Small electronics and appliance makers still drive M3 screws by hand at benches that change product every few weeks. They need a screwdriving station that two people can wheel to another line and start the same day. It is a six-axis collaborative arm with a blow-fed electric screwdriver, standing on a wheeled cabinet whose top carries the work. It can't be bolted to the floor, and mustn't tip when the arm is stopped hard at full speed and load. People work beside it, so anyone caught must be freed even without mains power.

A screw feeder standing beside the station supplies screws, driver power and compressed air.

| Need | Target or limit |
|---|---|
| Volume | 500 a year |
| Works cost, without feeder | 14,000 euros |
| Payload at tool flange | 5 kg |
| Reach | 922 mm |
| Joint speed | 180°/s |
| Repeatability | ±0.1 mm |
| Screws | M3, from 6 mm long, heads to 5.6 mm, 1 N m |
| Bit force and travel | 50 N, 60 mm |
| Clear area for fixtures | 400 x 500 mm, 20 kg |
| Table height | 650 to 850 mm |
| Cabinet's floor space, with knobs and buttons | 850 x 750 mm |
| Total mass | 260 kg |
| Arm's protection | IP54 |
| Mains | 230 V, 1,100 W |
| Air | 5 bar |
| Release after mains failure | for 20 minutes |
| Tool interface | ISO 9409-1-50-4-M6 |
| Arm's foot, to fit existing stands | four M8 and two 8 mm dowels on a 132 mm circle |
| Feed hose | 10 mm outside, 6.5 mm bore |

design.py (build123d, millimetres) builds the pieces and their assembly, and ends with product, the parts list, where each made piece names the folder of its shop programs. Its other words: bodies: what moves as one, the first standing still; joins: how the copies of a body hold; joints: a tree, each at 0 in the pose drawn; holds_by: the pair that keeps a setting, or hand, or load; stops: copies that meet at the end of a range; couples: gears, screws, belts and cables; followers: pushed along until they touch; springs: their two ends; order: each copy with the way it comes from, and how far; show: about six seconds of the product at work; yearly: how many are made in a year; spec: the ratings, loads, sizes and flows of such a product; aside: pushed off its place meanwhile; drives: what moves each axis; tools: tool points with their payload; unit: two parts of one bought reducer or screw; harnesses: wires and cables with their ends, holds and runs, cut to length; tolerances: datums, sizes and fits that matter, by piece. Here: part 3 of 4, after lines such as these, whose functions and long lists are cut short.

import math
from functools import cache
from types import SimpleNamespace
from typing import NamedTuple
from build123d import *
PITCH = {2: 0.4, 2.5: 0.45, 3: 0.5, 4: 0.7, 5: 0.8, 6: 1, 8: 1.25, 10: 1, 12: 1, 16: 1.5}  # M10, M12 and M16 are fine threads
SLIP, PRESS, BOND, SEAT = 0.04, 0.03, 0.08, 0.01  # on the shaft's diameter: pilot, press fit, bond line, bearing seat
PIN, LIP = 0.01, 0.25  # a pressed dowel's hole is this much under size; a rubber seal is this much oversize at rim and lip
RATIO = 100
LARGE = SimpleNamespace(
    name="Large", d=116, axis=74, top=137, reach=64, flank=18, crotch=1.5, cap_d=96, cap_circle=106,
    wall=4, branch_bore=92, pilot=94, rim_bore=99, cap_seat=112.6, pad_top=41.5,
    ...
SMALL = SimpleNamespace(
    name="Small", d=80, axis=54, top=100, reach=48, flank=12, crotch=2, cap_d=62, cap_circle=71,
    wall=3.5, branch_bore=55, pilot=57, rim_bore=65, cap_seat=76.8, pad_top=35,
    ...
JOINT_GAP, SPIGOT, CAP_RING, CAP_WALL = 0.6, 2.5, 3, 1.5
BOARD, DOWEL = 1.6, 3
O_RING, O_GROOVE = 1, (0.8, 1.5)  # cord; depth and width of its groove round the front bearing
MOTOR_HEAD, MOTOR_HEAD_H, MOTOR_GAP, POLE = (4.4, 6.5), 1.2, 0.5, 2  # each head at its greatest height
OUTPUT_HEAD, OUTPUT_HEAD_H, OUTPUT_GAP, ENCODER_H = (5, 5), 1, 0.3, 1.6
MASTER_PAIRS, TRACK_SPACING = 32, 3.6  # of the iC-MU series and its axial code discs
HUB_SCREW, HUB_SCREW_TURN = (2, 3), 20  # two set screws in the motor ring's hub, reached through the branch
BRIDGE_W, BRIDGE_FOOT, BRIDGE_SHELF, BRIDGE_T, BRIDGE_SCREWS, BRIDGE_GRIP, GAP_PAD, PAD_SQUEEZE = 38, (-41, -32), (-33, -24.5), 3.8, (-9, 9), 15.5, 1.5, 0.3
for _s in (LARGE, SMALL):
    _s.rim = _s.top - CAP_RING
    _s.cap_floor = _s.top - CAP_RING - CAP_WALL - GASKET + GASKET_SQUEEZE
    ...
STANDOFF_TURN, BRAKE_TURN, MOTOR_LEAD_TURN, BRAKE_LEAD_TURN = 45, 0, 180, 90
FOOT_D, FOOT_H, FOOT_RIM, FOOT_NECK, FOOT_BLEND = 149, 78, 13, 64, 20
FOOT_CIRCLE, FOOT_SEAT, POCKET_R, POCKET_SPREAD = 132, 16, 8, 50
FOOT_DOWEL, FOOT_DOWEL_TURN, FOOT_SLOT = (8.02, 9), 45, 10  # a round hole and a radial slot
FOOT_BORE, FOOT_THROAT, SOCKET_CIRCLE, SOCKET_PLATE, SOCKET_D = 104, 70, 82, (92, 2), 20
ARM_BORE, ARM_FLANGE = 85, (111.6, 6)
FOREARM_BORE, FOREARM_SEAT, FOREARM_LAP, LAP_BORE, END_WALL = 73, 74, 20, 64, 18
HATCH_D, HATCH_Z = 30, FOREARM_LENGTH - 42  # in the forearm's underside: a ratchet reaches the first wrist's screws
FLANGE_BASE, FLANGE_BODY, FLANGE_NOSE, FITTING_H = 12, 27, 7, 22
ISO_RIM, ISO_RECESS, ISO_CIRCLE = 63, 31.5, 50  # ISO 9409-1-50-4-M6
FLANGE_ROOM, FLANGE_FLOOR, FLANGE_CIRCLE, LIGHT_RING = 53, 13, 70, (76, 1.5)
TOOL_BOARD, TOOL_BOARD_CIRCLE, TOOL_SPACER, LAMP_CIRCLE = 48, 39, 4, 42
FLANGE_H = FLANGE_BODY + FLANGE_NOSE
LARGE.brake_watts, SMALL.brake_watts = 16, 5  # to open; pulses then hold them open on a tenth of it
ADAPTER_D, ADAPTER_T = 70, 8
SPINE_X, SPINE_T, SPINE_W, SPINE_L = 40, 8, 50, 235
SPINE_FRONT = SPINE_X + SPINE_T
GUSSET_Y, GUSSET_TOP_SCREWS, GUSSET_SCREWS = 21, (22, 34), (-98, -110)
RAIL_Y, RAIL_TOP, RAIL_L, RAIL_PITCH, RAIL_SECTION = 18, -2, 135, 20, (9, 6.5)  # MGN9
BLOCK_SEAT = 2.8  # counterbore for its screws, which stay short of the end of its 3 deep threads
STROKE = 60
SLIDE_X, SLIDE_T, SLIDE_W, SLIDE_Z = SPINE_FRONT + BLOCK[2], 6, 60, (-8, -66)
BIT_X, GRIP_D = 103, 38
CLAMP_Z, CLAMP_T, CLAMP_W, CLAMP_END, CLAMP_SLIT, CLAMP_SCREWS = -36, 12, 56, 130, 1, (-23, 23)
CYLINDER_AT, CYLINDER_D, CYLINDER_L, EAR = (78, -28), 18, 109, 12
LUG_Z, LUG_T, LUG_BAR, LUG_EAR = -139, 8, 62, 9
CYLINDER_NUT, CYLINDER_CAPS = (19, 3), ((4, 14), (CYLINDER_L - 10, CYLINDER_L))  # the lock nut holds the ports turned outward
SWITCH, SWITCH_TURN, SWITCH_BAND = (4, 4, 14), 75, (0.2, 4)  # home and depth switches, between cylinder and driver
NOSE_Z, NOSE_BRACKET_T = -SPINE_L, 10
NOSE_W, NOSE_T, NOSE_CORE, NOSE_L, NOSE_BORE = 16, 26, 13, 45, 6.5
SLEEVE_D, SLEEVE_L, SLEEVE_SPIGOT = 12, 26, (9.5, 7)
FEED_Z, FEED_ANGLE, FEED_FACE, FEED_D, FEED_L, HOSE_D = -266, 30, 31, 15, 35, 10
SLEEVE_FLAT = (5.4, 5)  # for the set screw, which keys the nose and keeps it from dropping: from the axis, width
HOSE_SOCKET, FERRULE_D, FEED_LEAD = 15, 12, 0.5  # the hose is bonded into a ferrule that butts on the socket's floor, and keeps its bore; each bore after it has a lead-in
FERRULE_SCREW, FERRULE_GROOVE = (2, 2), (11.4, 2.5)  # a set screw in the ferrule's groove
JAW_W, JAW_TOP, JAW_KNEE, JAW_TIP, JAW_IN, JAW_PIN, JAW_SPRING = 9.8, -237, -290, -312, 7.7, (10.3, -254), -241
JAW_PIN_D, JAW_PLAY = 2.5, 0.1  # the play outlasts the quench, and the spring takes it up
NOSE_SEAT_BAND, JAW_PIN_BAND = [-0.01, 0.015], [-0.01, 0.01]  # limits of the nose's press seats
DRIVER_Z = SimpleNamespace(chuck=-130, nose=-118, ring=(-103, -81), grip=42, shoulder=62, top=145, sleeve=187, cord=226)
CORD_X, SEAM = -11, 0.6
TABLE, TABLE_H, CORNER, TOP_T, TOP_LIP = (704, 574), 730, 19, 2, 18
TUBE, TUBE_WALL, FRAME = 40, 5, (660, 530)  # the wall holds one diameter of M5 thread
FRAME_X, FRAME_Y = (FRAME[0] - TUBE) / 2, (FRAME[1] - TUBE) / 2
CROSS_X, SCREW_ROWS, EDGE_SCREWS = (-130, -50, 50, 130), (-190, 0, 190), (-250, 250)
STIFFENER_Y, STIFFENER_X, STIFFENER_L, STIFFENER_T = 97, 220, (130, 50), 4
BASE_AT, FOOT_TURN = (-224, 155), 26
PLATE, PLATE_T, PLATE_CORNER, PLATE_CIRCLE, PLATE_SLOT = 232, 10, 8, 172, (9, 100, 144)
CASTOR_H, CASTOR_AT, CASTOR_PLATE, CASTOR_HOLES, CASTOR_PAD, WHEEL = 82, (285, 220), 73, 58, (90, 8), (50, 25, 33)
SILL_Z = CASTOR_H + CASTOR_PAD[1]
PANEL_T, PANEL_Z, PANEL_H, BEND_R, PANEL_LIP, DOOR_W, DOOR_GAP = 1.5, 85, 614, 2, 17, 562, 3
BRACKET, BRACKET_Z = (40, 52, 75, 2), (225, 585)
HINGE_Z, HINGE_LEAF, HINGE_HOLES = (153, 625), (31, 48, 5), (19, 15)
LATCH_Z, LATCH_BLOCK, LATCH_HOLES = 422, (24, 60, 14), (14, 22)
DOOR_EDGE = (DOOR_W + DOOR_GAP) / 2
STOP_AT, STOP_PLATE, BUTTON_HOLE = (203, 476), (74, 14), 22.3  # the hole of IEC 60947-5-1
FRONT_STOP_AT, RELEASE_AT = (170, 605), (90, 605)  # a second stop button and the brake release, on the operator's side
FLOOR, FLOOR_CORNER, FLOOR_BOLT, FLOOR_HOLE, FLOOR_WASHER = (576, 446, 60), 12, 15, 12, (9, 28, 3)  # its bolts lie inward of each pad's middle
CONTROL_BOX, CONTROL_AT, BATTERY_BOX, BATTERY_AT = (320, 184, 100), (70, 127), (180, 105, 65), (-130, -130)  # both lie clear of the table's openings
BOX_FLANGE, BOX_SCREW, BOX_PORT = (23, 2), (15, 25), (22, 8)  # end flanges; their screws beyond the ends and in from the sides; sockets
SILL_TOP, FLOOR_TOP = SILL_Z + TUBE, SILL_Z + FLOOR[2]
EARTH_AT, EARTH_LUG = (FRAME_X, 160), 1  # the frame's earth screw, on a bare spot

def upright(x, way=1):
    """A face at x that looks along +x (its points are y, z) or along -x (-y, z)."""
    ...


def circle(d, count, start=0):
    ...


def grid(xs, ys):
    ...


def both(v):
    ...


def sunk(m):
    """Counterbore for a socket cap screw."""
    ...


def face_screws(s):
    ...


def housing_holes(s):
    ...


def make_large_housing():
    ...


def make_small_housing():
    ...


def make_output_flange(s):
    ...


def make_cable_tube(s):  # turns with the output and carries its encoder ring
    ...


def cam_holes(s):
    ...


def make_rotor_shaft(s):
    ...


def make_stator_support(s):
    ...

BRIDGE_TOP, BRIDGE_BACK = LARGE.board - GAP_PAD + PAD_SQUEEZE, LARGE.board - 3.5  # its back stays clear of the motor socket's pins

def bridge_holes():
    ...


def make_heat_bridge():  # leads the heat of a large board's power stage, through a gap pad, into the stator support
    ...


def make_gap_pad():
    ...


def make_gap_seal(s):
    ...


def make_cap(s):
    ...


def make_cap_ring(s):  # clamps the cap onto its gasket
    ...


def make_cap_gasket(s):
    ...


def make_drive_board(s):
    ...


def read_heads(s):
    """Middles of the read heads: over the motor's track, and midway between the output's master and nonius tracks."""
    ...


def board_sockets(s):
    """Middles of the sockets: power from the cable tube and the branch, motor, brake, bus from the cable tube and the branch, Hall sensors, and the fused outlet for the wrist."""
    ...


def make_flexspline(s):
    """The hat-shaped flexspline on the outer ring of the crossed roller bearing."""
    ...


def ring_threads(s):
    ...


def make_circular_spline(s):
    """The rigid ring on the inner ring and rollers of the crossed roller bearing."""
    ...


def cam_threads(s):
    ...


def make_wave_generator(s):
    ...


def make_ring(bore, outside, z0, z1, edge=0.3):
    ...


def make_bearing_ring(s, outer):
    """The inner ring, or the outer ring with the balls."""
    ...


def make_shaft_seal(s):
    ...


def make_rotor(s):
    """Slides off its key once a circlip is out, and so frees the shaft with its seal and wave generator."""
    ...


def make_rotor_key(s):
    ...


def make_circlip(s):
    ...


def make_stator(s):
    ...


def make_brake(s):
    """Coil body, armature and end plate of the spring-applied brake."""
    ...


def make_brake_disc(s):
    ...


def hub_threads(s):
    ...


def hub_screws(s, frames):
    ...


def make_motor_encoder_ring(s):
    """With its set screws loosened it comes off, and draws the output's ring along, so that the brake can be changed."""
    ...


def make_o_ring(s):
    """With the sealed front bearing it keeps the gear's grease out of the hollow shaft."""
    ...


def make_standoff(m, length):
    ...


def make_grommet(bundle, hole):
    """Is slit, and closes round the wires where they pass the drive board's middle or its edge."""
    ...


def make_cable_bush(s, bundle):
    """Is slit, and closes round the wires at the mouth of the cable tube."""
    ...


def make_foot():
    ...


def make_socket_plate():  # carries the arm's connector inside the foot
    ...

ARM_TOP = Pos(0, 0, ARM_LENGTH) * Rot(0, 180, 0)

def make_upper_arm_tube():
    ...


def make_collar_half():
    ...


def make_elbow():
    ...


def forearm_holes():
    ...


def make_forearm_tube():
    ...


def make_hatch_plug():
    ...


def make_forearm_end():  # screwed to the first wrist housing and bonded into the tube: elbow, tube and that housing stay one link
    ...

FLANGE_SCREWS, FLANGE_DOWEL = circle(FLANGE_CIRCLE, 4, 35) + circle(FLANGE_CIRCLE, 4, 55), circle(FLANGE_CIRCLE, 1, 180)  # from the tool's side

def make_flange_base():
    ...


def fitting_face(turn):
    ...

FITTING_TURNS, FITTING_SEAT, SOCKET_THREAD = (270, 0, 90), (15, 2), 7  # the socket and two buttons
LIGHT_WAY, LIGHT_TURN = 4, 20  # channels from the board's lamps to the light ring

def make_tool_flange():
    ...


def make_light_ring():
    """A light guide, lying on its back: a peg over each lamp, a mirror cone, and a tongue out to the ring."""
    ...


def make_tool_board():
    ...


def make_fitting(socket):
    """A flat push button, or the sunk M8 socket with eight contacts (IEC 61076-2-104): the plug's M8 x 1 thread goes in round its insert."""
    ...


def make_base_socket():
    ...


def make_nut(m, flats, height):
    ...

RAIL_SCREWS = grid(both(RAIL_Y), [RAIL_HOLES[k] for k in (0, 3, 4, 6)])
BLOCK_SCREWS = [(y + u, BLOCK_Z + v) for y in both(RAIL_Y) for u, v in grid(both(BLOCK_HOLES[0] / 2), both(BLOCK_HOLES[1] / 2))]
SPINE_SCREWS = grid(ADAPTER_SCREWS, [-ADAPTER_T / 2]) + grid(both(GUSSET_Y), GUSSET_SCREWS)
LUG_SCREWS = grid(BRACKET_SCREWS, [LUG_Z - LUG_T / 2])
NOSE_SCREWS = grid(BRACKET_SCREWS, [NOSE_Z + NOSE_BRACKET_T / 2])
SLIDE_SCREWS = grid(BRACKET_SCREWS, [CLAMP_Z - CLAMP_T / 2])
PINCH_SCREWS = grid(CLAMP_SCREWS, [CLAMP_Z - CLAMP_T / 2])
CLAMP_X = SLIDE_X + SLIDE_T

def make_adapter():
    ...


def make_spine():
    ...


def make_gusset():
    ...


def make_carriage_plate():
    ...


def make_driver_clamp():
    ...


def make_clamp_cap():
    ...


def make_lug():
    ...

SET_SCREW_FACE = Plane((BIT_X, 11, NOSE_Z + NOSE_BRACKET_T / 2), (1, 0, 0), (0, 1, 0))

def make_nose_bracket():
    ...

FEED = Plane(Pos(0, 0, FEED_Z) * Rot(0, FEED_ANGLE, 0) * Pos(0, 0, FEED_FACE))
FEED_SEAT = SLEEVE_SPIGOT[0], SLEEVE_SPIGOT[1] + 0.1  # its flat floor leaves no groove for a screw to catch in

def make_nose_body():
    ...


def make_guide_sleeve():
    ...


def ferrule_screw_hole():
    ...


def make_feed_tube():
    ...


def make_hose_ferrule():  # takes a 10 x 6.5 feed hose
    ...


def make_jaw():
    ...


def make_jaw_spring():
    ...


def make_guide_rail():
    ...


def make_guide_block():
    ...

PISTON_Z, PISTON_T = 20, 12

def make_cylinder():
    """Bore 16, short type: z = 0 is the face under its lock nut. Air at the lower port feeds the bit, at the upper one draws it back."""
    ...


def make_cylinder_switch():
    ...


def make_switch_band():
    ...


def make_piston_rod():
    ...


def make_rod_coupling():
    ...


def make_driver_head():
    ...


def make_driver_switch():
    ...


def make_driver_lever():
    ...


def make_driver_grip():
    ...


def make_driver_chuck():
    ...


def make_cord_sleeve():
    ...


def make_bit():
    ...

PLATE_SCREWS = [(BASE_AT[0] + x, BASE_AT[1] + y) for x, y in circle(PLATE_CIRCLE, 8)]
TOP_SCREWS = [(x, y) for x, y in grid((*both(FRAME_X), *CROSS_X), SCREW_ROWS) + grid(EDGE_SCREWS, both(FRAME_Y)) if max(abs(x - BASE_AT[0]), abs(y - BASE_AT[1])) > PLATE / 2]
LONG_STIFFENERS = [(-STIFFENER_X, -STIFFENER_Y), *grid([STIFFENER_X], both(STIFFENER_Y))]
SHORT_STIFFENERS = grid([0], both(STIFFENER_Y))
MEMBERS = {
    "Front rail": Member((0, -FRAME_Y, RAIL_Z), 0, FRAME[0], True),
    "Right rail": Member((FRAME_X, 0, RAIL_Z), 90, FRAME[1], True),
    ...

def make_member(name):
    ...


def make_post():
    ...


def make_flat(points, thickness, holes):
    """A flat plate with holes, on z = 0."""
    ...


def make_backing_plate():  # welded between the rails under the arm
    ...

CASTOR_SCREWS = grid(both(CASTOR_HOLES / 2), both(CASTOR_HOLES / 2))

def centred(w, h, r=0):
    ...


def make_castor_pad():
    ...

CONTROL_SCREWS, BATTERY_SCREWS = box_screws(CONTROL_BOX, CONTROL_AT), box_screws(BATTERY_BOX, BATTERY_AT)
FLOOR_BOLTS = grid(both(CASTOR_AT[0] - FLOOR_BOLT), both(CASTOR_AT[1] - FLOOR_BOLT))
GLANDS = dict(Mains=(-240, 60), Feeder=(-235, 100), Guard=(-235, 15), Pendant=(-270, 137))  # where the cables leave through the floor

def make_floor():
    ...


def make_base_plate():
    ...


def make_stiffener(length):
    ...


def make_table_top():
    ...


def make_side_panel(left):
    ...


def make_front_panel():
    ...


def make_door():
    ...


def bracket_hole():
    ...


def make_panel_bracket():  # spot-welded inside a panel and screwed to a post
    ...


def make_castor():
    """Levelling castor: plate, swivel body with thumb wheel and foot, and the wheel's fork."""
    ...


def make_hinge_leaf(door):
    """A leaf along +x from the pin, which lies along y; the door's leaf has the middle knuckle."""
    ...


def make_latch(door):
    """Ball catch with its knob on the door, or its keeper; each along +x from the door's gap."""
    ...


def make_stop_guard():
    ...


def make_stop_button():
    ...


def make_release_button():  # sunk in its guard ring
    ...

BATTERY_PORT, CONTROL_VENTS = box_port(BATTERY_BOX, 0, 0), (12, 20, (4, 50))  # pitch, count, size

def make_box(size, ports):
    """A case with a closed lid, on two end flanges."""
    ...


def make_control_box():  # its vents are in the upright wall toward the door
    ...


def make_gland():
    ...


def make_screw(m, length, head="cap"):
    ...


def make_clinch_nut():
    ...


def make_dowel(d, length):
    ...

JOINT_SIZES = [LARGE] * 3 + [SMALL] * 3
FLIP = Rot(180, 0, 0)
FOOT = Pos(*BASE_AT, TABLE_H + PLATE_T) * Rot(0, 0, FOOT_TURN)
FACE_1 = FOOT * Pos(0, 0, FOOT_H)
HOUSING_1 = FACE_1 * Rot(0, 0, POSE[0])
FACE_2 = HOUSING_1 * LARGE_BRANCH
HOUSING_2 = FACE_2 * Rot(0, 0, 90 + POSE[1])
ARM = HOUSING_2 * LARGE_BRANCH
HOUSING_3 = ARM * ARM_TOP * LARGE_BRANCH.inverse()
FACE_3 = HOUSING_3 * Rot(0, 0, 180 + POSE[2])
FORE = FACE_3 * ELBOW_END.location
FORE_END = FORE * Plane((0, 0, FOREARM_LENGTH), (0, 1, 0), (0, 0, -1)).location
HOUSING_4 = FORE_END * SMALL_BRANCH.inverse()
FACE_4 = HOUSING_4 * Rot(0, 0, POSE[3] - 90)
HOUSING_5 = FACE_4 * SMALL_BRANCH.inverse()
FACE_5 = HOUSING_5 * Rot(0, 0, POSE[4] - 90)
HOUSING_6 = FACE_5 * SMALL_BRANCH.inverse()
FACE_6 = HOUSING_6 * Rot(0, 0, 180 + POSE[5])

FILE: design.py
FACES = [FACE_1, FACE_2, FACE_3, FACE_4, FACE_5, FACE_6]
HOUSINGS = [HOUSING_1, HOUSING_2, HOUSING_3, HOUSING_4, HOUSING_5, HOUSING_6]
ARM_ENDS = [ARM, ARM * ARM_TOP]
SOCKET = FOOT * Pos(0, 0, FOOT_NECK - LARGE.standoff - SOCKET_PLATE[1])
TOOL = FACE_6 * Pos(0, 0, -FLANGE_BASE - FLANGE_H)
TOOL_BOARD_AT = TOOL * Pos(0, 0, FLANGE_FLOOR + TOOL_SPACER)
BIT = TOOL * Pos(BIT_X, 0)
JAWS = [BIT, BIT * Rot(0, 0, 180)]
FEED_TUBE = BIT * FEED.location
FERRULE_SCREW_AT = FEED_TUBE * ferrule_screw_hole().face.offset((FERRULE_GROOVE[0] - FEED_D) / 2 + FERRULE_SCREW[1]).location
CYLINDER = TOOL * Pos(*CYLINDER_AT, CLAMP_Z)
SWITCHES = [CYLINDER * Rot(0, 0, SWITCH_TURN) * Pos(0, 0, PISTON_Z + PISTON_T / 2 + fed) * turn for fed, turn in ((0, Rot()), (STROKE, FLIP))]

LEFT, RIGHT = upright(-TABLE[0] / 2, -1).location, upright(TABLE[0] / 2).location
FRONT = Plane.XZ.offset(TABLE[1] / 2).location
BACK = Rot(0, 0, 180) * FRONT
BRACKETS = [side * Pos(way * (post - TUBE / 2), z, -PANEL_T) * Rot(0, 0, 90 - 90 * way) for side, post in ((FRONT, FRAME_X), (LEFT, FRAME_Y), (RIGHT, FRAME_Y)) for way in both(1) for z in BRACKET_Z]
CASTORS = [Pos(x, y) for x, y in grid(both(CASTOR_AT[0]), both(CASTOR_AT[1]))]
PADS = [place * Rot(0, 0, turn) for place, turn in zip(CASTORS, (180, 90, 270, 0))]
POSTS = [Pos(x * FRAME_X, y * FRAME_Y, SILL_TOP) * Rot(0, 0, 90 * k) for k, (x, y) in enumerate(((1, 1), (-1, 1), (-1, -1), (1, -1)))]
HINGES = [BACK * Pos(DOOR_EDGE, z) for z in HINGE_Z]
DOOR_LEAVES = [place * Rot(0, 0, 180) for place in HINGES]
LATCH = BACK * Pos(-DOOR_EDGE, LATCH_Z)
KEEPER = LATCH * Rot(0, 0, 180)
STOPS, RELEASE = [LEFT * Pos(-STOP_AT[0], STOP_AT[1]), FRONT * Pos(*FRONT_STOP_AT)], FRONT * Pos(*RELEASE_AT)
CONTROL, BATTERY = Pos(*CONTROL_AT, FLOOR_TOP), Pos(*BATTERY_AT, FLOOR_TOP)
HINGE_SCREWS, LATCH_SCREWS = (grid([away], both(apart)) for away, apart in (HINGE_HOLES, LATCH_HOLES))


def copies(piece, frames, points=((0, 0),), z=0):
    """The piece at each point, at height z, in each frame."""
    return [frame * Pos(x, y, z) * piece for frame in (frames if isinstance(frames, list) else [frames]) for x, y in points]


if __name__ == "__main__":
    L, S = LARGE, SMALL
    L_FACES, S_FACES, L_HOUSINGS, S_HOUSINGS = FACES[:3], FACES[3:], HOUSINGS[:3], HOUSINGS[3:]
    TOOL_FRONT, TOOL_BACK = TOOL * upright(0).location, TOOL * upright(0, -1).location
    assembly = Compound(children=[
        *[turn * MEMBERS["Long sill"].place * make_member("Long sill") for turn in (Rot(), Rot(0, 0, 180))],  # Long sill
        *[turn * MEMBERS["Short sill"].place * make_member("Short sill") for turn in (Rot(), Rot(0, 0, 180))],  # Short sill
        *copies(make_post(), POSTS),  # Post
        MEMBERS["Front rail"].place * make_member("Front rail"),  # Front rail-1
        MEMBERS["Right rail"].place * make_member("Right rail"),  # Right rail-1
        MEMBERS["Back rail"].place * make_member("Back rail"),  # Back rail-1
        MEMBERS["Left rail"].place * make_member("Left rail"),  # Left rail-1
        MEMBERS["Plate rail"].place * make_member("Plate rail"),  # Plate rail-1
        *copies(make_member("Cross rail"), [Pos(x - CROSS_X[1], 0) * MEMBERS["Cross rail"].place for x in CROSS_X[1:]]),  # Cross rail
        Pos(0, 0, TABLE_H - TOP_T - PLATE_T) * make_backing_plate(),  # Backing plate-1
        *copies(make_castor_pad(), PADS, z=CASTOR_H),  # Castor pad
        *copies(make_castor(), CASTORS),  # Castor
        *copies(make_ring(8.1, WHEEL[0], *both(WHEEL[1] / 2), 2), [place * Pos(WHEEL[2], 0, WHEEL[0] / 2) * Rot(90, 0, 0) for place in CASTORS]),  # Castor wheel
        *copies(make_screw(6, 12), [place * FLIP for place in CASTORS], CASTOR_SCREWS, 5 - CASTOR_H),  # Castor screw
        Pos(0, 0, SILL_Z) * make_floor(),  # Floor-1
        *copies(make_ring(*FLOOR_WASHER[:2], 0, FLOOR_WASHER[2], 0), Pos(), FLOOR_BOLTS, FLOOR_TOP),  # Floor washer
        *copies(make_screw(8, 70), Pos(), FLOOR_BOLTS, FLOOR_TOP + FLOOR_WASHER[2]),  # Floor screw
        CONTROL * make_control_box(),  # Control box-1
        *copies(make_screw(5, 8, "button"), Pos(), CONTROL_SCREWS, FLOOR_TOP + BOX_FLANGE[1]),  # Control box screw
        BATTERY * make_box(BATTERY_BOX, [BATTERY_PORT]),  # Battery-1
        *copies(make_screw(5, 8, "button"), Pos(), BATTERY_SCREWS, FLOOR_TOP + BOX_FLANGE[1]),  # Battery screw
        Pos(*EARTH_AT, SILL_TOP) * make_ring(5.3, 10, 0, 1, 0),  # Earth washer-1
        Pos(*EARTH_AT, SILL_TOP + 1 + EARTH_LUG) * make_screw(5, 10),  # Earth screw-1
        Pos(*GLANDS["Mains"], FLOOR_TOP) * make_gland(),  # Mains gland-1
        Pos(*GLANDS["Feeder"], FLOOR_TOP) * make_gland(),  # Feeder gland-1
        Pos(*GLANDS["Guard"], FLOOR_TOP) * make_gland(),  # Guard gland-1
        Pos(*GLANDS["Pendant"], FLOOR_TOP) * make_gland(),  # Pendant gland-1
        Pos(0, 0, TABLE_H) * make_table_top(),  # Table top-1
        *copies(make_stiffener(STIFFENER_L[0]), Pos(), LONG_STIFFENERS, TABLE_H - TOP_T - STIFFENER_T),  # Long stiffener
        *copies(make_stiffener(STIFFENER_L[1]), Pos(), SHORT_STIFFENERS, TABLE_H - TOP_T - STIFFENER_T),  # Short stiffener
        *copies(make_screw(5, 10, "button"), Pos(), TOP_SCREWS, TABLE_H),  # Top screw
        FRONT * make_front_panel(),  # Front panel-1
        LEFT * make_side_panel(True),  # Left panel-1
        RIGHT * make_side_panel(False),  # Right panel-1
        *copies(make_panel_bracket(), BRACKETS),  # Panel bracket
        *copies(make_screw(5, 10, "button"), [place * upright(-BRACKET[3], -1).location for place in BRACKETS], bracket_hole().at),  # Panel screw
        BACK * make_door(),  # Door-1
        *copies(make_hinge_leaf(False), HINGES),  # Hinge frame leaf
        *copies(make_hinge_leaf(True), DOOR_LEAVES),  # Hinge door leaf
        *copies(make_screw(5, 10, "sunk"), HINGES + DOOR_LEAVES, HINGE_SCREWS, HINGE_LEAF[2]),  # Hinge screw
        *copies(make_clinch_nut(), [place * FLIP for place in HINGES + DOOR_LEAVES], HINGE_SCREWS, PANEL_T),  # Hinge nut
        KEEPER * make_latch(False),  # Latch keeper-1
        LATCH * make_latch(True),  # Door latch-1
        *copies(make_screw(5, 14), [KEEPER, LATCH], LATCH_SCREWS, LATCH_BLOCK[2] - sunk(5)[1]),  # Latch screw
        *copies(make_clinch_nut(), [KEEPER * FLIP, LATCH * FLIP], LATCH_SCREWS, PANEL_T),  # Latch nut
        *copies(make_stop_guard(), STOPS),  # Stop switch
        *copies(make_stop_button(), STOPS),  # Stop button
        *copies(make_nut(22, 27, 6), [place * FLIP for place in STOPS], z=PANEL_T),  # Stop switch nut
        RELEASE * make_release_button(),  # Release button-1
        RELEASE * Pos(0, 0, -PANEL_T) * FLIP * make_nut(22, 27, 6),  # Release button nut-1
        Pos(*BASE_AT, TABLE_H) * make_base_plate(),  # Base plate-1
        *copies(make_screw(5, 16), Pos(), PLATE_SCREWS, TABLE_H + PLATE_T - sunk(5)[1]),  # Base plate screw
        *copies(make_dowel(8, 16), FOOT, circle(FOOT_CIRCLE, 2, FOOT_DOWEL_TURN), -PLATE_T),  # Foot dowel
        FOOT * make_foot(),  # Foot-1
        *copies(make_screw(8, 25), FOOT, circle(FOOT_CIRCLE, 4), FOOT_SEAT),  # Foot bolt
        *copies(make_standoff(3, L.standoff), FOOT * FLIP, circle(SOCKET_CIRCLE, 3), -FOOT_NECK),  # Socket standoff
        SOCKET * make_socket_plate(),  # Socket plate-1
        *copies(make_screw(3, 8), SOCKET * FLIP, circle(SOCKET_CIRCLE, 3)),  # Socket plate screw
        SOCKET * make_base_socket(),  # Base socket-1
        SOCKET * Pos(0, 0, SOCKET_PLATE[1]) * make_nut(SOCKET_D, 24, 4),  # Base socket nut-1
        *copies(make_large_housing(), L_HOUSINGS),  # Large housing
        *copies(make_gap_seal(L), L_HOUSINGS),  # Large gap seal
        *copies(make_output_flange(L), L_FACES),  # Large output flange
        *copies(make_dowel(DOWEL, 2 * L.plate), L_FACES, circle(L.circle, 1), -L.plate),  # Large output dowel
        *copies(make_cable_tube(L), L_FACES),  # Large cable tube
        *copies(make_cable_bush(L, L.bundle), L_FACES[:2]),  # Large cable bush
        FACE_3 * make_cable_bush(L, S.bundle),  # Elbow cable bush-1
        *copies(make_flexspline(L), L_FACES),  # Large flexspline
        *copies(make_circular_spline(L), L_HOUSINGS),  # Large circular spline
        *copies(make_wave_generator(L), L_HOUSINGS),  # Large wave generator
        *copies(make_screw(L.m, L.screw_length), L_FACES, face_screws(L), L.gear_top),  # Large output screw
        *copies(make_screw(L.m, 4 * L.m), L_HOUSINGS, ring_threads(L).at, L.web[1]),  # Large ring screw
        *copies(make_rotor_shaft(L), L_HOUSINGS),  # Large rotor shaft
        *copies(make_screw(L.cam_m, 2 * L.m + 2), [place * FLIP for place in L_HOUSINGS], cam_holes(L).at, L.m - L.cam),  # Large generator screw
        *copies(make_ring(L.bearing[1] - 4, L.bearing[1] - 0.6, L.front - 1, L.front, 0), L_FACES),  # Large wave washer
        *copies(make_o_ring(L), L_FACES, z=L.o_ring),  # Large O-ring
        *copies(make_bearing_ring(L, False), L_HOUSINGS, z=L.front),  # Large front bearing inner
        *copies(make_bearing_ring(L, True), L_FACES, z=L.front),  # Large front bearing outer
        *copies(make_bearing_ring(L, False), L_HOUSINGS, z=L.rear),  # Large rear bearing inner
        *copies(make_bearing_ring(L, True), L_HOUSINGS, z=L.rear),  # Large rear bearing outer
        *copies(make_shaft_seal(L), L_HOUSINGS),  # Large shaft seal
        *copies(make_rotor_key(L), L_HOUSINGS),  # Large rotor key
        *copies(make_rotor(L), L_HOUSINGS),  # Large rotor
        *copies(make_circlip(L), [place * Pos(0, 0, z) for place in L_HOUSINGS for z in L.clips]),  # Large circlip
        *copies(make_stator(L), L_HOUSINGS),  # Large stator
        *copies(make_stator_support(L), L_HOUSINGS),  # Large stator support
        *copies(make_screw(L.support_m, L.support_lip + 7), L_HOUSINGS, housing_holes(L)["support"].at, L.web[1] + L.support_lip),  # Large support screw
        *copies(make_brake(L), L_HOUSINGS),  # Large brake
        *copies(make_brake_disc(L), L_HOUSINGS),  # Large brake disc
        *copies(make_screw(L.cam_m, 4 * L.m + 4), L_HOUSINGS, circle(L.brake_circle, 3, BRAKE_TURN), L.back + L.brake_h),  # Large brake screw
        *copies(make_motor_encoder_ring(L), L_HOUSINGS),  # Large motor encoder ring
        *copies(make_screw(*HUB_SCREW, "set"), hub_screws(L, L_HOUSINGS)),  # Large hub screw
        *copies(make_ring(L.tube_seat, L.encoder_d[0], L.track - ENCODER_H, L.track, 0.15), L_FACES),  # Large output encoder ring
        *copies(make_standoff(L.support_m, L.standoff), L_HOUSINGS, circle(L.standoff_circle, 4, STANDOFF_TURN), L.back),  # Large standoff
        *copies(make_heat_bridge(), L_HOUSINGS),  # Large heat bridge
        *copies(make_screw(3, 20), L_HOUSINGS, bridge_holes().at, L.back + BRIDGE_GRIP),  # Large bridge screw
        *copies(make_gap_pad(), L_HOUSINGS, z=BRIDGE_TOP),  # Large gap pad
        *copies(make_drive_board(L), L_HOUSINGS, z=L.board),  # Large drive board
        *copies(make_flat(centred(*MOTOR_HEAD), MOTOR_HEAD_H, []), L_HOUSINGS, read_heads(L)[:1], L.board - MOTOR_HEAD_H),  # Large motor encoder head
        *copies(make_flat(centred(*OUTPUT_HEAD), OUTPUT_HEAD_H, []), L_HOUSINGS, read_heads(L)[1:], L.board - OUTPUT_HEAD_H),  # Large encoder head
        *copies(make_grommet(L.bundle, L.bundle + 4), L_HOUSINGS, [(L.edge_r, 0)], L.board),  # Large grommet
        *copies(make_grommet(L.bundle, L.tube[0]), L_HOUSINGS[:2], z=L.board),  # Large centre grommet
        HOUSING_3 * Pos(0, 0, L.board) * make_grommet(S.bundle, L.tube[0]),  # Elbow centre grommet-1
        *copies(make_screw(L.support_m, 6), L_HOUSINGS, circle(L.standoff_circle, 4, STANDOFF_TURN), L.board + BOARD),  # Large board screw
        *copies(make_cap_gasket(L), L_HOUSINGS, z=L.cap_floor),  # Large cap gasket
        *copies(make_cap(L), L_HOUSINGS),  # Large cap
        *copies(make_cap_ring(L), L_HOUSINGS),  # Large cap ring
        *copies(make_screw(3, 12, "sunk"), L_HOUSINGS, housing_holes(L)["cap"].at, L.top),  # Large cap screw
        *copies(make_small_housing(), S_HOUSINGS),  # Small housing
        *copies(make_gap_seal(S), S_HOUSINGS),  # Small gap seal
        *copies(make_output_flange(S), S_FACES),  # Small output flange
        *copies(make_dowel(DOWEL, 2 * S.plate), S_FACES, circle(S.circle, 1), -S.plate),  # Small output dowel
        *copies(make_cable_tube(S), S_FACES),  # Small cable tube
        *copies(make_cable_bush(S, S.bundle), S_FACES),  # Small cable bush
        *copies(make_flexspline(S), S_FACES),  # Small flexspline
        *copies(make_circular_spline(S), S_HOUSINGS),  # Small circular spline
        *copies(make_wave_generator(S), S_HOUSINGS),  # Small wave generator
        *copies(make_screw(S.m, S.screw_length), S_FACES, face_screws(S), S.gear_top),  # Small output screw
        *copies(make_screw(S.m, 4 * S.m), S_HOUSINGS, ring_threads(S).at, S.web[1]),  # Small ring screw
        *copies(make_rotor_shaft(S), S_HOUSINGS),  # Small rotor shaft
        *copies(make_screw(S.cam_m, 2 * S.m + 2), [place * FLIP for place in S_HOUSINGS], cam_holes(S).at, S.m - S.cam),  # Small generator screw
        *copies(make_ring(S.bearing[1] - 4, S.bearing[1] - 0.6, S.front - 1, S.front, 0), S_FACES),  # Small wave washer
        *copies(make_o_ring(S), S_FACES, z=S.o_ring),  # Small O-ring
        *copies(make_bearing_ring(S, False), S_HOUSINGS, z=S.front),  # Small front bearing inner
        *copies(make_bearing_ring(S, True), S_FACES, z=S.front),  # Small front bearing outer
        *copies(make_bearing_ring(S, False), S_HOUSINGS, z=S.rear),  # Small rear bearing inner
        *copies(make_bearing_ring(S, True), S_HOUSINGS, z=S.rear),  # Small rear bearing outer
        *copies(make_shaft_seal(S), S_HOUSINGS),  # Small shaft seal
        *copies(make_rotor_key(S), S_HOUSINGS),  # Small rotor key
        *copies(make_rotor(S), S_HOUSINGS),  # Small rotor
        *copies(make_circlip(S), [place * Pos(0, 0, z) for place in S_HOUSINGS for z in S.clips]),  # Small circlip
        *copies(make_stator(S), S_HOUSINGS),  # Small stator
        *copies(make_stator_support(S), S_HOUSINGS),  # Small stator support
        *copies(make_screw(S.support_m, S.support_lip + 7), S_HOUSINGS, housing_holes(S)["support"].at, S.web[1] + S.support_lip),  # Small support screw
        *copies(make_brake(S), S_HOUSINGS),  # Small brake
        *copies(make_brake_disc(S), S_HOUSINGS),  # Small brake disc
        *copies(make_screw(S.cam_m, 4 * S.m + 4), S_HOUSINGS, circle(S.brake_circle, 3, BRAKE_TURN), S.back + S.brake_h),  # Small brake screw
        *copies(make_motor_encoder_ring(S), S_HOUSINGS),  # Small motor encoder ring
        *copies(make_screw(*HUB_SCREW, "set"), hub_screws(S, S_HOUSINGS)),  # Small hub screw
        *copies(make_ring(S.tube_seat, S.encoder_d[0], S.track - ENCODER_H, S.track, 0.15), S_FACES),  # Small output encoder ring
        *copies(make_standoff(S.support_m, S.standoff), S_HOUSINGS, circle(S.standoff_circle, 4, STANDOFF_TURN), S.back),  # Small standoff
        *copies(make_drive_board(S), S_HOUSINGS, z=S.board),  # Small drive board
        *copies(make_flat(centred(*MOTOR_HEAD), MOTOR_HEAD_H, []), S_HOUSINGS, read_heads(S)[:1], S.board - MOTOR_HEAD_H),  # Small motor encoder head
        *copies(make_flat(centred(*OUTPUT_HEAD), OUTPUT_HEAD_H, []), S_HOUSINGS, read_heads(S)[1:], S.board - OUTPUT_HEAD_H),  # Small encoder head
        *copies(make_grommet(S.bundle, S.bundle + 4), S_HOUSINGS, [(S.edge_r, 0)], S.board),  # Small grommet
        *copies(make_grommet(S.bundle, S.tube[0]), S_HOUSINGS, z=S.board),  # Small centre grommet
        *copies(make_screw(S.support_m, 6), S_HOUSINGS, circle(S.standoff_circle, 4, STANDOFF_TURN), S.board + BOARD),  # Small board screw
        *copies(make_cap_gasket(S), S_HOUSINGS, z=S.cap_floor),  # Small cap gasket
        *copies(make_cap(S), S_HOUSINGS),  # Small cap
        *copies(make_cap_ring(S), S_HOUSINGS),  # Small cap ring
        *copies(make_screw(3, 12, "sunk"), S_HOUSINGS, housing_holes(S)["cap"].at, S.top),  # Small cap screw
        ARM * make_upper_arm_tube(),  # Upper arm tube-1
        *copies(make_dowel(DOWEL, 8), ARM_ENDS, circle(L.circle, 1), -4),  # Upper arm dowel
        *copies(make_screw(4, 14), ARM_ENDS, face_screws(L), ARM_FLANGE[1]),  # Upper arm screw
        *copies(make_collar_half(), [end * Rot(0, 0, turn) for end in ARM_ENDS for turn in (35, 215)]),  # Collar half
        FACE_3 * make_elbow(),  # Elbow-1
        FORE * make_forearm_tube(),  # Forearm tube-1
        FORE_END * make_forearm_end(),  # Forearm end-1
        *copies(make_dowel(DOWEL, 8), FORE_END, circle(S.circle, 1), -4),  # Forearm dowel
        *copies(make_screw(3, 25), FORE_END, face_screws(S), END_WALL),  # Forearm end screw
        *copies(make_screw(3, 8, "sunk"), [FORE * holes.face.location for holes in forearm_holes()], z=-0.2),  # Forearm lap screw
        FORE * Pos(0, 0, HATCH_Z) * make_hatch_plug(),  # Hatch plug-1
        FACE_6 * make_flange_base(),  # Flange base-1
        *copies(make_screw(3, 30), TOOL * FLIP, FLANGE_SCREWS, -FLANGE_NOSE - sunk(3)[1]),  # Flange screw
        *copies(make_dowel(DOWEL, 8), TOOL, FLANGE_DOWEL, FLANGE_H - 4),  # Flange dowel
        TOOL * make_tool_flange(),  # Tool flange-1
        TOOL * Pos(0, 0, FLANGE_H - 0.05) * Rot(0, 0, LIGHT_TURN) * FLIP * make_light_ring(),  # Light ring-1
        TOOL_BOARD_AT * make_tool_board(),  # Tool board-1
        *copies(make_ring(2.7, 5, -TOOL_SPACER, 0, 0), TOOL_BOARD_AT, circle(TOOL_BOARD_CIRCLE, 2, 45)),  # Tool board spacer
        *copies(make_screw(2.5, 10), TOOL_BOARD_AT, circle(TOOL_BOARD_CIRCLE, 2, 45), BOARD),  # Tool board screw
        TOOL * fitting_face(FITTING_TURNS[0]).location * make_fitting(True),  # Tool socket-1
        *copies(make_fitting(False), [TOOL * fitting_face(turn).location for turn in FITTING_TURNS[1:]]),  # Teach button
        TOOL * make_adapter(),  # Adapter-1
        *copies(make_dowel(6, 12), TOOL, circle(ISO_CIRCLE, 1, 135), -7),  # Adapter dowel
        *copies(make_screw(6, 10), TOOL * FLIP, circle(ISO_CIRCLE, 4), ADAPTER_T - 4),  # Adapter screw
        TOOL * make_spine(),  # Spine-1
        *copies(make_gusset(), TOOL, grid([0], both(GUSSET_Y))),  # Gusset
        *copies(make_screw(3, 10), TOOL_FRONT, SPINE_SCREWS, SPINE_FRONT - sunk(3)[1]),  # Spine screw
        *copies(make_screw(3, 10), TOOL, grid(GUSSET_TOP_SCREWS, both(GUSSET_Y)), -sunk(3)[1]),  # Gusset screw
        *copies(make_guide_rail(), TOOL, grid([SPINE_FRONT], both(RAIL_Y))),  # Guide rail
        *copies(make_guide_block(), TOOL, grid([SPINE_FRONT], both(RAIL_Y))),  # Guide block
        *copies(make_screw(3, 10), TOOL_FRONT, RAIL_SCREWS, SPINE_FRONT + 3),  # Guide rail screw
        TOOL * make_carriage_plate(),  # Carriage plate-1
        *copies(make_screw(3, 6), TOOL_FRONT, BLOCK_SCREWS, CLAMP_X - BLOCK_SEAT),  # Carriage screw
        TOOL * make_driver_clamp(),  # Driver clamp-1
        *copies(make_screw(4, 12, "sunk"), TOOL_BACK, SLIDE_SCREWS, -SLIDE_X - 0.2),  # Clamp screw
        TOOL * make_clamp_cap(),  # Clamp cap-1
        *copies(make_screw(4, 30), TOOL_FRONT, PINCH_SCREWS, CLAMP_END - sunk(4)[1]),  # Pinch screw
        TOOL * make_lug(),  # Lug-1
        TOOL * make_nose_bracket(),  # Nose bracket-1
        *copies(make_screw(4, 12), TOOL_BACK, LUG_SCREWS + NOSE_SCREWS, -SPINE_X - sunk(4)[1]),  # Bracket screw
        CYLINDER * make_cylinder(),  # Air cylinder-1
        CYLINDER * make_piston_rod(),  # Piston rod-1
        CYLINDER * make_nut(16, *CYLINDER_NUT),  # Cylinder nut-1
        *copies(make_cylinder_switch(), SWITCHES),  # Cylinder switch
        *copies(make_switch_band(), SWITCHES),  # Switch band
        TOOL * Pos(*CYLINDER_AT, LUG_Z) * make_rod_coupling(),  # Rod coupling-1
        BIT * make_driver_grip(),  # Driver grip-1
        BIT * make_driver_head(),  # Driver head-1
        *copies(make_driver_switch(), [BIT * Pos(2, 0) * Rot(0, 0, turn) for turn in (0, 180)]),  # Driver side plate
        BIT * make_driver_lever(),  # Driver lever-1
        BIT * make_ring(30, 39, *DRIVER_Z.ring, 1),  # Driver torque ring-1
        BIT * Pos(CORD_X, 0) * make_cord_sleeve(),  # Driver cord sleeve-1
        BIT * make_driver_chuck(),  # Driver chuck-1
        BIT * make_bit(),  # Bit-1
        BIT * make_nose_body(),  # Nose body-1
        BIT * Pos(0, 0, NOSE_Z) * make_guide_sleeve(),  # Guide sleeve-1
        FEED_TUBE * make_feed_tube(),  # Feed tube-1

        FEED_TUBE * Pos(0, 0, FEED_L - HOSE_SOCKET) * make_hose_ferrule(),  # Hose ferrule-1
        FERRULE_SCREW_AT * make_screw(*FERRULE_SCREW, "set"),  # Ferrule screw-1
        TOOL * SET_SCREW_FACE.offset(SLEEVE_FLAT[0] - SLEEVE_D / 2).location * make_screw(4, 5, "set"),  # Nose set screw-1
        *copies(make_jaw(), JAWS),  # Jaw
        *copies(make_dowel(JAW_PIN_D, NOSE_W), [place * upright(0).location for place in JAWS], [JAW_PIN], -NOSE_W / 2),  # Jaw pin
        *copies(make_jaw_spring(), [place * Pos(0, NOSE_CORE / 2, JAW_SPRING) * Rot(-90, 0, 0) for place in JAWS]),  # Jaw spring
    ])


# ================================================================ product
WHITE, CABINET, ALU = "#ecebe8 paint", "#e2e2e0 paint", "aluminium"
A356, A6061, S235, DC01, CRMO = "aluminium A356", "aluminium 6061-T6", "mild steel S235", "steel DC01", "alloy steel 42CrMo4"
AXES = ["base", "shoulder", "elbow", "wrist 1", "wrist 2", "wrist 3"]
LINKS = ["frame", "turret", "upper arm", "forearm", "wrist link 1", "wrist link 2", "flange"]
HOUSING_LINK, FACE_LINK = (1, 2, 2, 3, 4, 5), (0, 1, 3, 4, 5, 6)


def at(frame, *point):
    return [round(v, 3) for v in (frame * Pos(*point)).position]


def way(frame, *direction):
    return [round(v, 6) for v in (frame * Pos(*(direction or (0, 0, 1)))).position - frame.position]


def made(name, material, finish):
    return {name: {"folder": name.lower().replace(" ", "_"), "material": material, "finish": finish}}


def bought(name, what, finish=None, grams=None, **more):
    return {name: {"bought": what, **({"finish": finish} if finish else {}), **({"grams": grams} if grams else {}), **more}}


def thread(male, d, z0, z1, pitch=None):
    return {"male": male, "d": d, "pitch": pitch or PITCH[d], "from": [0, 0, z0], "to": [0, 0, z1]}


def tapped(h):
    return [{"male": False, "d": h.d, "pitch": PITCH[h.d], "from": at(h.face.location, *p), "to": at(h.face.location, *p, -h.depth)} for p in h.at]


def standoff(name, m, length):
    return bought(name, f"hexagon spacer M{m} x {length}, male and female", "brass", material="brass C360", threads=[thread(True, m, 0, -2 * m), thread(False, m, length, length - 2.5 * m)])


def names(piece, last, first=1):
    return [f"{piece}-{k}" for k in range(first, last + 1)]


def of(joint, *pieces):
    """The copies of these pieces in one joint, counted from the base."""
    s, k, found = JOINT_SIZES[joint], joint % 3, []
    counts = {"output screw": s.screws, "ring screw": s.ring_screws, "generator screw": 4, "support screw": 4, "brake screw": 3, "standoff": 4, "board screw": 4, "cap screw": 4, "hub screw": 2, "bridge screw": 2, "circlip": 2}
    for piece in pieces:
        count = counts.get(piece, 1)
        if joint == 2 and piece in ("cable bush", "centre grommet"):  # the wrist's thinner trunk passes the elbow
            found.append(f"Elbow {piece}-1")
        elif s is LARGE or piece not in ("heat bridge", "bridge screw", "gap pad"):
            found += names(f"{s.name} {piece}", (k + 1) * count, k * count + 1)
    return found


def joint_pieces(s):
    large, n = s is LARGE, s.name
    gear = f"strain wave reducer, hat type, size {25 if large else 14}, ratio {RATIO}, with crossed roller bearing"
    motor = "frameless servo motor 48 V " + ("470 W, 1.5 N m rated, 4 peak" if large else "100 W, 0.3 N m rated, 0.8 peak") + f", stator {s.stator_d} h7, with three Hall sensors and a keyway"
    brake = f"spring-applied brake 48 V {s.brake_watts / 10:g} W held open, ten times that to open, {2 if large else 0.3} N m"
    bearing = "sealed ball bearing {}-2RS C3, {} x {} x {}".format(6806 if large else 6803, *s.bearing)
    grams = iter((720, 560, 170, 430, 110, 270, 23, 22, 6, 9, 15) if large else (190, 150, 40, 95, 25, 70, 6, 10, 6, 3, 5))
    rubber = dict(finish="black rubber", material="rubber NBR")
    pieces = {
        **made(f"{n} housing", A356, WHITE), **made(f"{n} output flange", A6061, ALU), **made(f"{n} cable tube", "stainless steel 304", "stainless steel"),
        **made(f"{n} rotor shaft", CRMO, "steel"), **made(f"{n} stator support", A6061, ALU), **made(f"{n} drive board", "FR4", "green plastic"),
        **made(f"{n} gap seal", "rubber NBR", "black rubber"), **made(f"{n} cap gasket", "foam", "black rubber"),
        **made(f"{n} cap", "PC-ABS V0", "#e4e4e2 plastic"), **made(f"{n} cap ring", A6061, "#e8751a paint"),
        **bought(f"{n} flexspline", gear, "steel", next(grams)),
        **bought(f"{n} circular spline", gear, "steel", next(grams), threads=tapped(ring_threads(s))),
        **bought(f"{n} wave generator", gear, "steel", next(grams), threads=tapped(cam_threads(s))),
        **bought(f"{n} stator", motor, "copper", next(grams)), **bought(f"{n} rotor", motor, "blackened steel", next(grams)),
        **bought(f"{n} rotor key", "parallel key DIN 6885 A {0} x {0} x {1}".format(*s.rotor_key), "steel", material="steel C45"),
        **bought(f"{n} circlip", f"circlip DIN 471 {s.shoulder_d} x {s.circlip[1]}", "blackened steel", material="spring steel", flexible=True),
        **bought(f"{n} brake", brake, "zinc steel", next(grams)), **bought(f"{n} brake disc", brake, "dark grey plastic", next(grams)),
        **bought(f"{n} motor encoder ring", f"magnetic encoder ring {s.encoder_d[2]}, {round(math.pi * s.motor_track_r / POLE)} pole pairs, on its hub", "blackened steel", next(grams),
                 threads=[t for h in hub_threads(s) for t in tapped(h)]),
        **bought(f"{n} output encoder ring", f"absolute magnetic encoder ring {s.encoder_d[0]}, bore {s.tube_seat:g} H7, axial, for {s.output_chip}: master track of {MASTER_PAIRS} pole pairs, poles {s.master_pole:.2f} wide "
                 f"at radius {s.master_r:.2f}, nonius track of {MASTER_PAIRS - 1} at radius {s.nonius_r:.2f}", "blackened steel", next(grams)),
        **bought(f"{n} motor encoder head", "multipole encoder read head AS5304A, 20 m/s, 5 V", "black plastic", 0.1),
        **bought(f"{n} encoder head", f"nonius encoder read head {s.output_chip}, 18 bits, 5 V, reads the master track {TRACK_SPACING / 2:g} outward of its middle and the nonius track as far inward", "black plastic", 0.1),
        **bought(f"{n} O-ring", f"ORING {s.bearing[1]}x{O_RING}", **rubber), **bought(f"{n} hub screw", "ISO4026 M{}x{}".format(*HUB_SCREW)),
        **bought(f"{n} shaft seal", "radial shaft seal {} x {} x {}".format(*s.seal), **rubber),
        **bought(f"{n} cable bush", f"split cable bush {s.tube[0]} x {s.bundle}", **rubber), **bought(f"{n} grommet", f"split cable grommet {s.bundle}", **rubber),
        **bought(f"{n} centre grommet", f"split cable grommet {s.tube[0]} x {s.bundle}", **rubber),
        **bought(f"{n} wave washer", f"wave spring washer for a {s.bearing[1]} bearing, 2 high when free", "blackened steel", 1, material="spring steel"),
        **standoff(f"{n} standoff", s.support_m, s.standoff),
        **bought(f"{n} output dowel", f"ISO2338 {DOWEL}x{2 * s.plate}"), **bought(f"{n} output screw", f"ISO4762 M{s.m}x{s.screw_length}"),
        **bought(f"{n} ring screw", f"ISO4762 M{s.m}x{4 * s.m}"), **bought(f"{n} generator screw", f"ISO4762 M{s.cam_m}x{2 * s.m + 2}"),
        **bought(f"{n} support screw", f"ISO4762 M{s.support_m}x{s.support_lip + 7}"), **bought(f"{n} brake screw", f"ISO4762 M{s.cam_m}x{4 * s.m + 4}"),
        **bought(f"{n} board screw", f"ISO4762 M{s.support_m}x6"), **bought(f"{n} cap screw", "ISO10642 M3x12", "blackened steel"),
    }
    for ring in ("inner", "outer"):
        mass = next(grams)
        for place in ("front", "rear"):
            pieces |= bought(f"{n} {place} bearing {ring}", bearing, "steel", mass)
    return pieces


def bands(*features):
    """A piece's close sizes: a point on each round feature's skin, and its fit or its limits."""
    return {"features": [{"at": [round(v, 3) for v in point], "size": size} for point, size in features]}


def joint_fits(s):
    """Press fits that hold the cable tube, its encoder ring, and the rotor shaft against the wave generator's thrust."""
    return {f"{s.name} output flange": bands(((s.tube_seat / 2, 0, s.plate / 2), "H7")),
            f"{s.name} cable tube": bands((((s.tube_seat + PRESS) / 2, 0, s.track - ENCODER_H), "js5")),
            f"{s.name} rotor shaft": bands((((s.bearing[0] + SEAT) / 2, 0, s.rear + s.bearing[2] / 2), "js5"))}


def nose_fits():
    """Press fits that hold guide sleeve, feed tube and jaw pins; their seats lie outside the hardened zone, and are gauged after hardening."""
    seats = (SLEEVE_SPIGOT[0] / 2, 0, NOSE_Z - SLEEVE_SPIGOT[1] / 2), FEED.from_local_coords((0, FEED_SEAT[0] / 2, -FEED_SEAT[1] / 2))
    pins = [(x, y, JAW_PIN[1] + (JAW_PIN_D - PIN) / 2) for x, y in grid(both((NOSE_W + JAW_W) / 4), both(JAW_PIN[0]))]
    return {"Nose body": bands(*[(point, NOSE_SEAT_BAND) for point in seats], *[(point, JAW_PIN_BAND) for point in pins])}


def put(what, frame=None, travel=40, *direction):
    """A step of the order: these copies come along the frame's z, or along a direction in it."""
    step = {"put": [what] if isinstance(what, str) else what}
    return step if frame is None else {**step, "from": way(frame, *direction), "travel": travel}


def from_beside(screws, frame, points):
    """Screws of a circle that are brought in from outside it, and then go down into their holes."""
    return [{"put": [screw], "path": [way(frame, 0, 0, 35), way(frame, *point, 0)]} for screw, point in zip(screws, points)]


def group(name, *steps):
    return {"group": name, "steps": list(steps)}


UNDER, WORLD = (0, 0, -1), Pos()


def joint_steps(j):
    """Each joint is built and run on the bench, with its output screws captive under the web. It then goes onto the driven face as a unit, and they are driven home from the cap end."""
    axis, far, name, clips = HOUSINGS[j], JOINT_SIZES[j].top + 10, AXES[j], of(j, "circlip")
    unit = group(
        f"{name} joint",
        put(of(j, "flexspline", "circular spline", "wave generator")), put(of(j, "rotor shaft"), axis, far, *UNDER),
        put(of(j, "generator screw"), axis, 40, *UNDER), put(of(j, "front bearing inner", "front bearing outer"), axis, 20, *UNDER),
        put(of(j, "output screw"), axis, far),
        group(f"{name} housing", put(of(j, "housing")), put(of(j, "gap seal"), axis, 20, *UNDER), put(of(j, "shaft seal"), axis, far)),
        put(f"@{name} housing", axis, far), put(of(j, "ring screw"), axis, far),
        put(clips[0], axis, far), {"put": of(j, "rotor key"), "path": [way(axis, 4, 0, 0), way(axis, 0, 0, far)]}, put(of(j, "rotor"), axis, far), put(clips[1], axis, far),
        group(f"{name} motor", put(of(j, "stator support")), put(of(j, "stator"), axis, 50, *UNDER),
              put(of(j, "rear bearing inner", "rear bearing outer"), axis, 50, *UNDER)),  # through the stator's bore, once the support has cooled
        # the rotor shaft's front end is still open and stands on the anvil; a sleeve presses on the rear bearing's inner ring, through the support's back
        put(f"@{name} motor", axis, far), put(of(j, "support screw"), axis, far),
        group(f"{name} output", put(of(j, "output flange")), put(of(j, "O-ring"), axis, 20), put(of(j, "cable tube"), axis), put(of(j, "output dowel"), axis, 20, *UNDER),
              *[put(of(j, "cable bush"), axis, 20, *UNDER)] * (j > 0), put(of(j, "wave washer"), axis, far)),
        put(f"@{name} output", axis, far, *UNDER),
        *[put(of(j, *pieces), axis, far) for pieces in (["brake", "brake disc"], ["brake screw"], ["standoff"], ["motor encoder ring"])],
        *[put(screw, place, 12) for screw, place in zip(of(j, "hub screw"), hub_screws(JOINT_SIZES[j], [axis]))],
        *[put(of(j, piece), axis, far) for piece in ("output encoder ring", "heat bridge", "bridge screw", "gap pad") if of(j, piece)],
        group(f"{name} board", put(of(j, "drive board")), put(of(j, "encoder head", "motor encoder head"), axis, 10, *UNDER)),
        put(f"@{name} board", axis, far), put(of(j, "board screw"), axis, far))
    return [unit, put(f"@{name} joint", axis)]


def joint_joins(j):
    pairs = [("cable tube", "output flange", "press"), ("output dowel", "output flange", "press"), ("cable bush", "cable tube", "press"),
             ("front bearing inner", "rotor shaft", "press"), ("rear bearing inner", "rotor shaft", "press"), ("rear bearing outer", "stator support", "glue"),
             ("gap seal", "housing", "press"), ("shaft seal", "housing", "press"), ("stator", "stator support", "press"), ("rotor key", "rotor shaft", "press"),
             ("output encoder ring", "cable tube", "press"), ("gap pad", "heat bridge", "glue"), ("encoder head", "drive board", "solder"), ("motor encoder head", "drive board", "solder")]
    return [[*of(j, a, b), how] for a, b, how in pairs if of(j, a)] + [[clip, *of(j, "rotor shaft"), "snap"] for clip in of(j, "circlip")]


DRIVER = ["Driver grip-1", "Driver head-1", *names("Driver side plate", 2), "Driver lever-1", "Driver torque ring-1", "Driver cord sleeve-1"]
BODIES = {link: [] for link in LINKS}
for _j, _axis in enumerate(AXES):
    BODIES[LINKS[FACE_LINK[_j]]] += of(_j, "output flange", "output dowel", "cable tube", "cable bush", "flexspline", "output screw", "wave washer", "O-ring", "front bearing outer", "output encoder ring")
    BODIES[LINKS[HOUSING_LINK[_j]]] += of(_j, "housing", "gap seal", "circular spline", "ring screw", "shaft seal", "stator", "stator support", "support screw", "rear bearing outer", "brake",
                                          "brake screw", "standoff", "heat bridge", "bridge screw", "gap pad", "drive board", "encoder head", "motor encoder head", "grommet", "centre grommet",
                                          "board screw", "cap gasket", "cap", "cap ring", "cap screw")
    BODIES[f"{_axis} rotor"] = of(_j, "rotor shaft", "wave generator", "generator screw", "front bearing inner", "rear bearing inner", "rotor", "rotor key", "circlip", "brake disc", "motor encoder ring", "hub screw")
BODIES["upper arm"] += ["Upper arm tube-1", *names("Upper arm dowel", 2), *names("Upper arm screw", 24), *names("Collar half", 4)]
BODIES["forearm"] += ["Elbow-1", "Forearm tube-1", "Forearm end-1", "Forearm dowel-1", *names("Forearm end screw", 8), *names("Forearm lap screw", 2), "Hatch plug-1"]
BODIES["flange"] += ["Flange base-1", *names("Flange screw", 8), "Flange dowel-1", "Tool flange-1", "Light ring-1", "Tool board-1", *names("Tool board spacer", 2), *names("Tool board screw", 2), "Tool socket-1",
                     *names("Teach button", 2), "Adapter-1", "Adapter dowel-1", *names("Adapter screw", 4), "Spine-1", *names("Gusset", 2), *names("Spine screw", 7), *names("Gusset screw", 4),
                     *names("Guide rail", 2), *names("Guide rail screw", 8), "Lug-1", "Nose bracket-1", *names("Bracket screw", 4), "Piston rod-1", "Rod coupling-1", "Nose body-1",
                     "Guide sleeve-1", "Feed tube-1", "Hose ferrule-1", "Ferrule screw-1", "Nose set screw-1", *names("Jaw pin", 2), *names("Jaw spring", 2)]
BODIES |= {
    "carriage": ["Carriage plate-1", *names("Guide block", 2), *names("Carriage screw", 8), "Driver clamp-1", *names("Clamp screw", 2), "Clamp cap-1", *names("Pinch screw", 2), "Air cylinder-1", *DRIVER,
                 "Cylinder nut-1", *names("Cylinder switch", 2), *names("Switch band", 2)],
    "spindle": ["Driver chuck-1", "Bit-1"], "jaw 1": ["Jaw-1"], "jaw 2": ["Jaw-2"],
    "door": ["Door-1", *names("Hinge door leaf", 2), *names("Hinge screw", 8, 5), *names("Hinge nut", 8, 5), "Door latch-1", *names("Latch screw", 4, 3), *names("Latch nut", 4, 3)],
}

SILLS = ["Long sill-2", "Short sill-2", "Long sill-1", "Short sill-1"]  # each follows the post of its number
RAILS = ["Back rail-1", "Left rail-1", "Front rail-1", "Right rail-1"]
CROSS_RAILS = ["Plate rail-1", *names("Cross rail", 3)]
PANELS = [("Front panel-1", FRONT), ("Left panel-1", LEFT), ("Right panel-1", RIGHT)]
CLINCH_NUTS = {"Left panel-1": names("Hinge nut", 4), "Right panel-1": names("Latch nut", 2), "Door-1": names("Hinge nut", 8, 5) + names("Latch nut", 4, 3)}
STIFFENERS = names("Long stiffener", 3) + names("Short stiffener", 2)
SCREWDRIVER = "electric screwdriver 24 V 48 W with brushless motor, planetary gearbox, shut-off clutch and remote start"
AIR_CYLINDER, GUIDE = f"round air cylinder 16 x {STROKE}, short type, double acting, magnetic piston, nose M16 x 1.5, rod M6", f"miniature linear guide MGN9H, rail {RAIL_L}"
CYLINDER_SWITCH = "magnetic cylinder sensor 24 V, two wires, with its band clip"
CASTOR, HINGE, CATCH, STOP_SWITCH = "levelling castor 60F, 250 kg", "butt hinge 62 x 48", "sprung ball catch with knob", "emergency stop button 22 mm, 24 V, two openers, with guard"

# Electrics
# 230 V, 5 A: mains cord, through a gland in the floor, to the control box's fused and switched inlet.
# Earth: from the box by a wire of its own to the frame's earth screw, and by the robot cable to the base socket's shell and the foot. Top, floor and panels are screwed to bare spots of the frame.
# Three 48 V rails leave the control box, each by its own fuse, through robot cable, base socket and the trunk sections from board to board:
#   +48V for the motors, by two contacts of the safety relay in series: 12 A without end, and 20 A for the two seconds that the longest move at top speed lasts, on two AWG18 wires and two contacts a pole.
#     The wrists and the tool hang on J8 of the elbow's board, behind its slow 4 A fuse, on AWG22 and 6 A contacts.
#     The brake chopper lies on the arm's side of the relay and the fuse, and each board has a suppressor diode.
#   LOGIC, 1 A, which no stop cuts: on each drive board it alone gives 12 V for the gate drivers, and from that 5 V and 3.3 V for encoders, Hall sensors, controller and bus.
#     If the mains fail, the battery feeds it, the box's controller and the pendant for half an hour, by the battery cable.
#   BRAKES, 1 A, by two contacts of its own: it alone feeds the brake coils, which are opened one after another. The motors can feed back into neither of the two.
# The twisted CAN pair runs with them, and ends in 120 ohms on the tool board. That board makes 24 V, 1.5 A for the tool socket, behind an electronic fuse of 1.7 A; its two outputs limit their own current.
# Each motor: three half bridges of its own drive board, by its leads to J3; a thermistor watches the bridges, and the winding's heat is reckoned from its current. Each brake: that board's switch, by its leads to J4.
# The stator's Hall sensors, by their leads to J7, tell the rotor's pole from power-up; the motor's encoder counts on from their first edge, and the output's gives the joint's absolute angle.
# Both encoder heads of a joint are soldered under its board. The teach buttons and the tool socket plug into the tool board.
# The two openers of each stop button reach the safety relay by its stop cable; those of the pendant's stop button, and both channels of its enabling switch, by the pendant cable, which also brings network, start and reset.
# At a stop the tool halts at once by SAFE1 and SAFE2 and the drives ramp down, which takes 1 s at most; after 1.2 s the relay cuts +48V and BRAKES, whatever the boards do. A drive that leaves its ramp drops its brake at once.
# To free someone, also after a stop or without mains: while the release button is held, its two closers feed BRAKES from LOGIC by the release cable, and the motors' rail stays cut.
#   The joint that is picked on the pendant then opens its brake and is moved by hand; its shorted windings keep it from falling.
# The bit's point is no collaborative tool: it runs only while the work place's light curtain or scanner, on the guard cable, is clear.
# The screw feeder beside the station holds the screwdriver's 24 V supply, the regulator, the cylinder's 5/2 valve, the blow valve and the hose's screw sensor; the control box works them by the feeder cable.
# The cylinder's two switches report by the same way: a screw is blown only at HOME, and counts as good only with DEPTH and DONE.
# The feeder, its two air tubes and its feed hose are not drawn, and the cables through the floor, the switches' leads and the driver's cord end where they leave
def plug(board, ref, **more):
    return {"board": board, "ref": ref, **more}


def board_legs(j, end, refs, hold, to):
    """A trunk's power plug and bus plug on a drive board, and their legs, which arch over to a grommet."""
    s, ends, legs = JOINT_SIZES[j], {}, []
    for name, ref in zip((end, f"{end} bus"), refs):
        x, y = board_sockets(s)[ref]
        ends[name] = plug(*of(j, "drive board"), ref, after=of(j, "grommet")[0])
        leg = [name, s.leads[ref], at(HOUSINGS[j], (x + to) / 2, y / 2, s.top - (4.5 if name == end else 8)), hold]
        legs.append(leg if name == end else {"via": leg, "cover": "twisted"})
    return ends, legs


def through_tube(j, end):
    """From a drive board through its middle and down the cable tube, which takes the twist, to the bush: ends, runs, the way on, holds."""
    s, frame = JOINT_SIZES[j], HOUSINGS[j]
    holds = {name: {"by": piece, "after": piece, "at": at(frame, 0, 0, z), "along": way(frame)}
             for name, piece, z in zip(("grommet", "bush"), of(j, "centre grommet", "cable bush"), (s.board + BOARD / 2, -SPIGOT))}
    ends, legs = board_legs(j, end, ("J8" if j == 2 else "J1", "J5"), "grommet", 0)
    return ends, [*legs, ["grommet", s.leads["twist"], "bush"]], ["bush"], holds


def through_branch(j, end):
    """From a drive board through the grommet in its edge, down to the middle of the branch."""
    s, frame, edge, (grommet,) = JOINT_SIZES[j], HOUSINGS[j], f"edge {end}", of(j, "grommet")
    holds = {edge: {"by": grommet, "after": grommet, "at": at(frame, s.edge_r, 0, s.board + BOARD / 2), "along": way(frame)}}
    return *board_legs(j, end, ("J2", "J6"), edge, s.edge_r), [edge, at(frame, s.edge_r + 5, 0, s.axis + 10)], holds
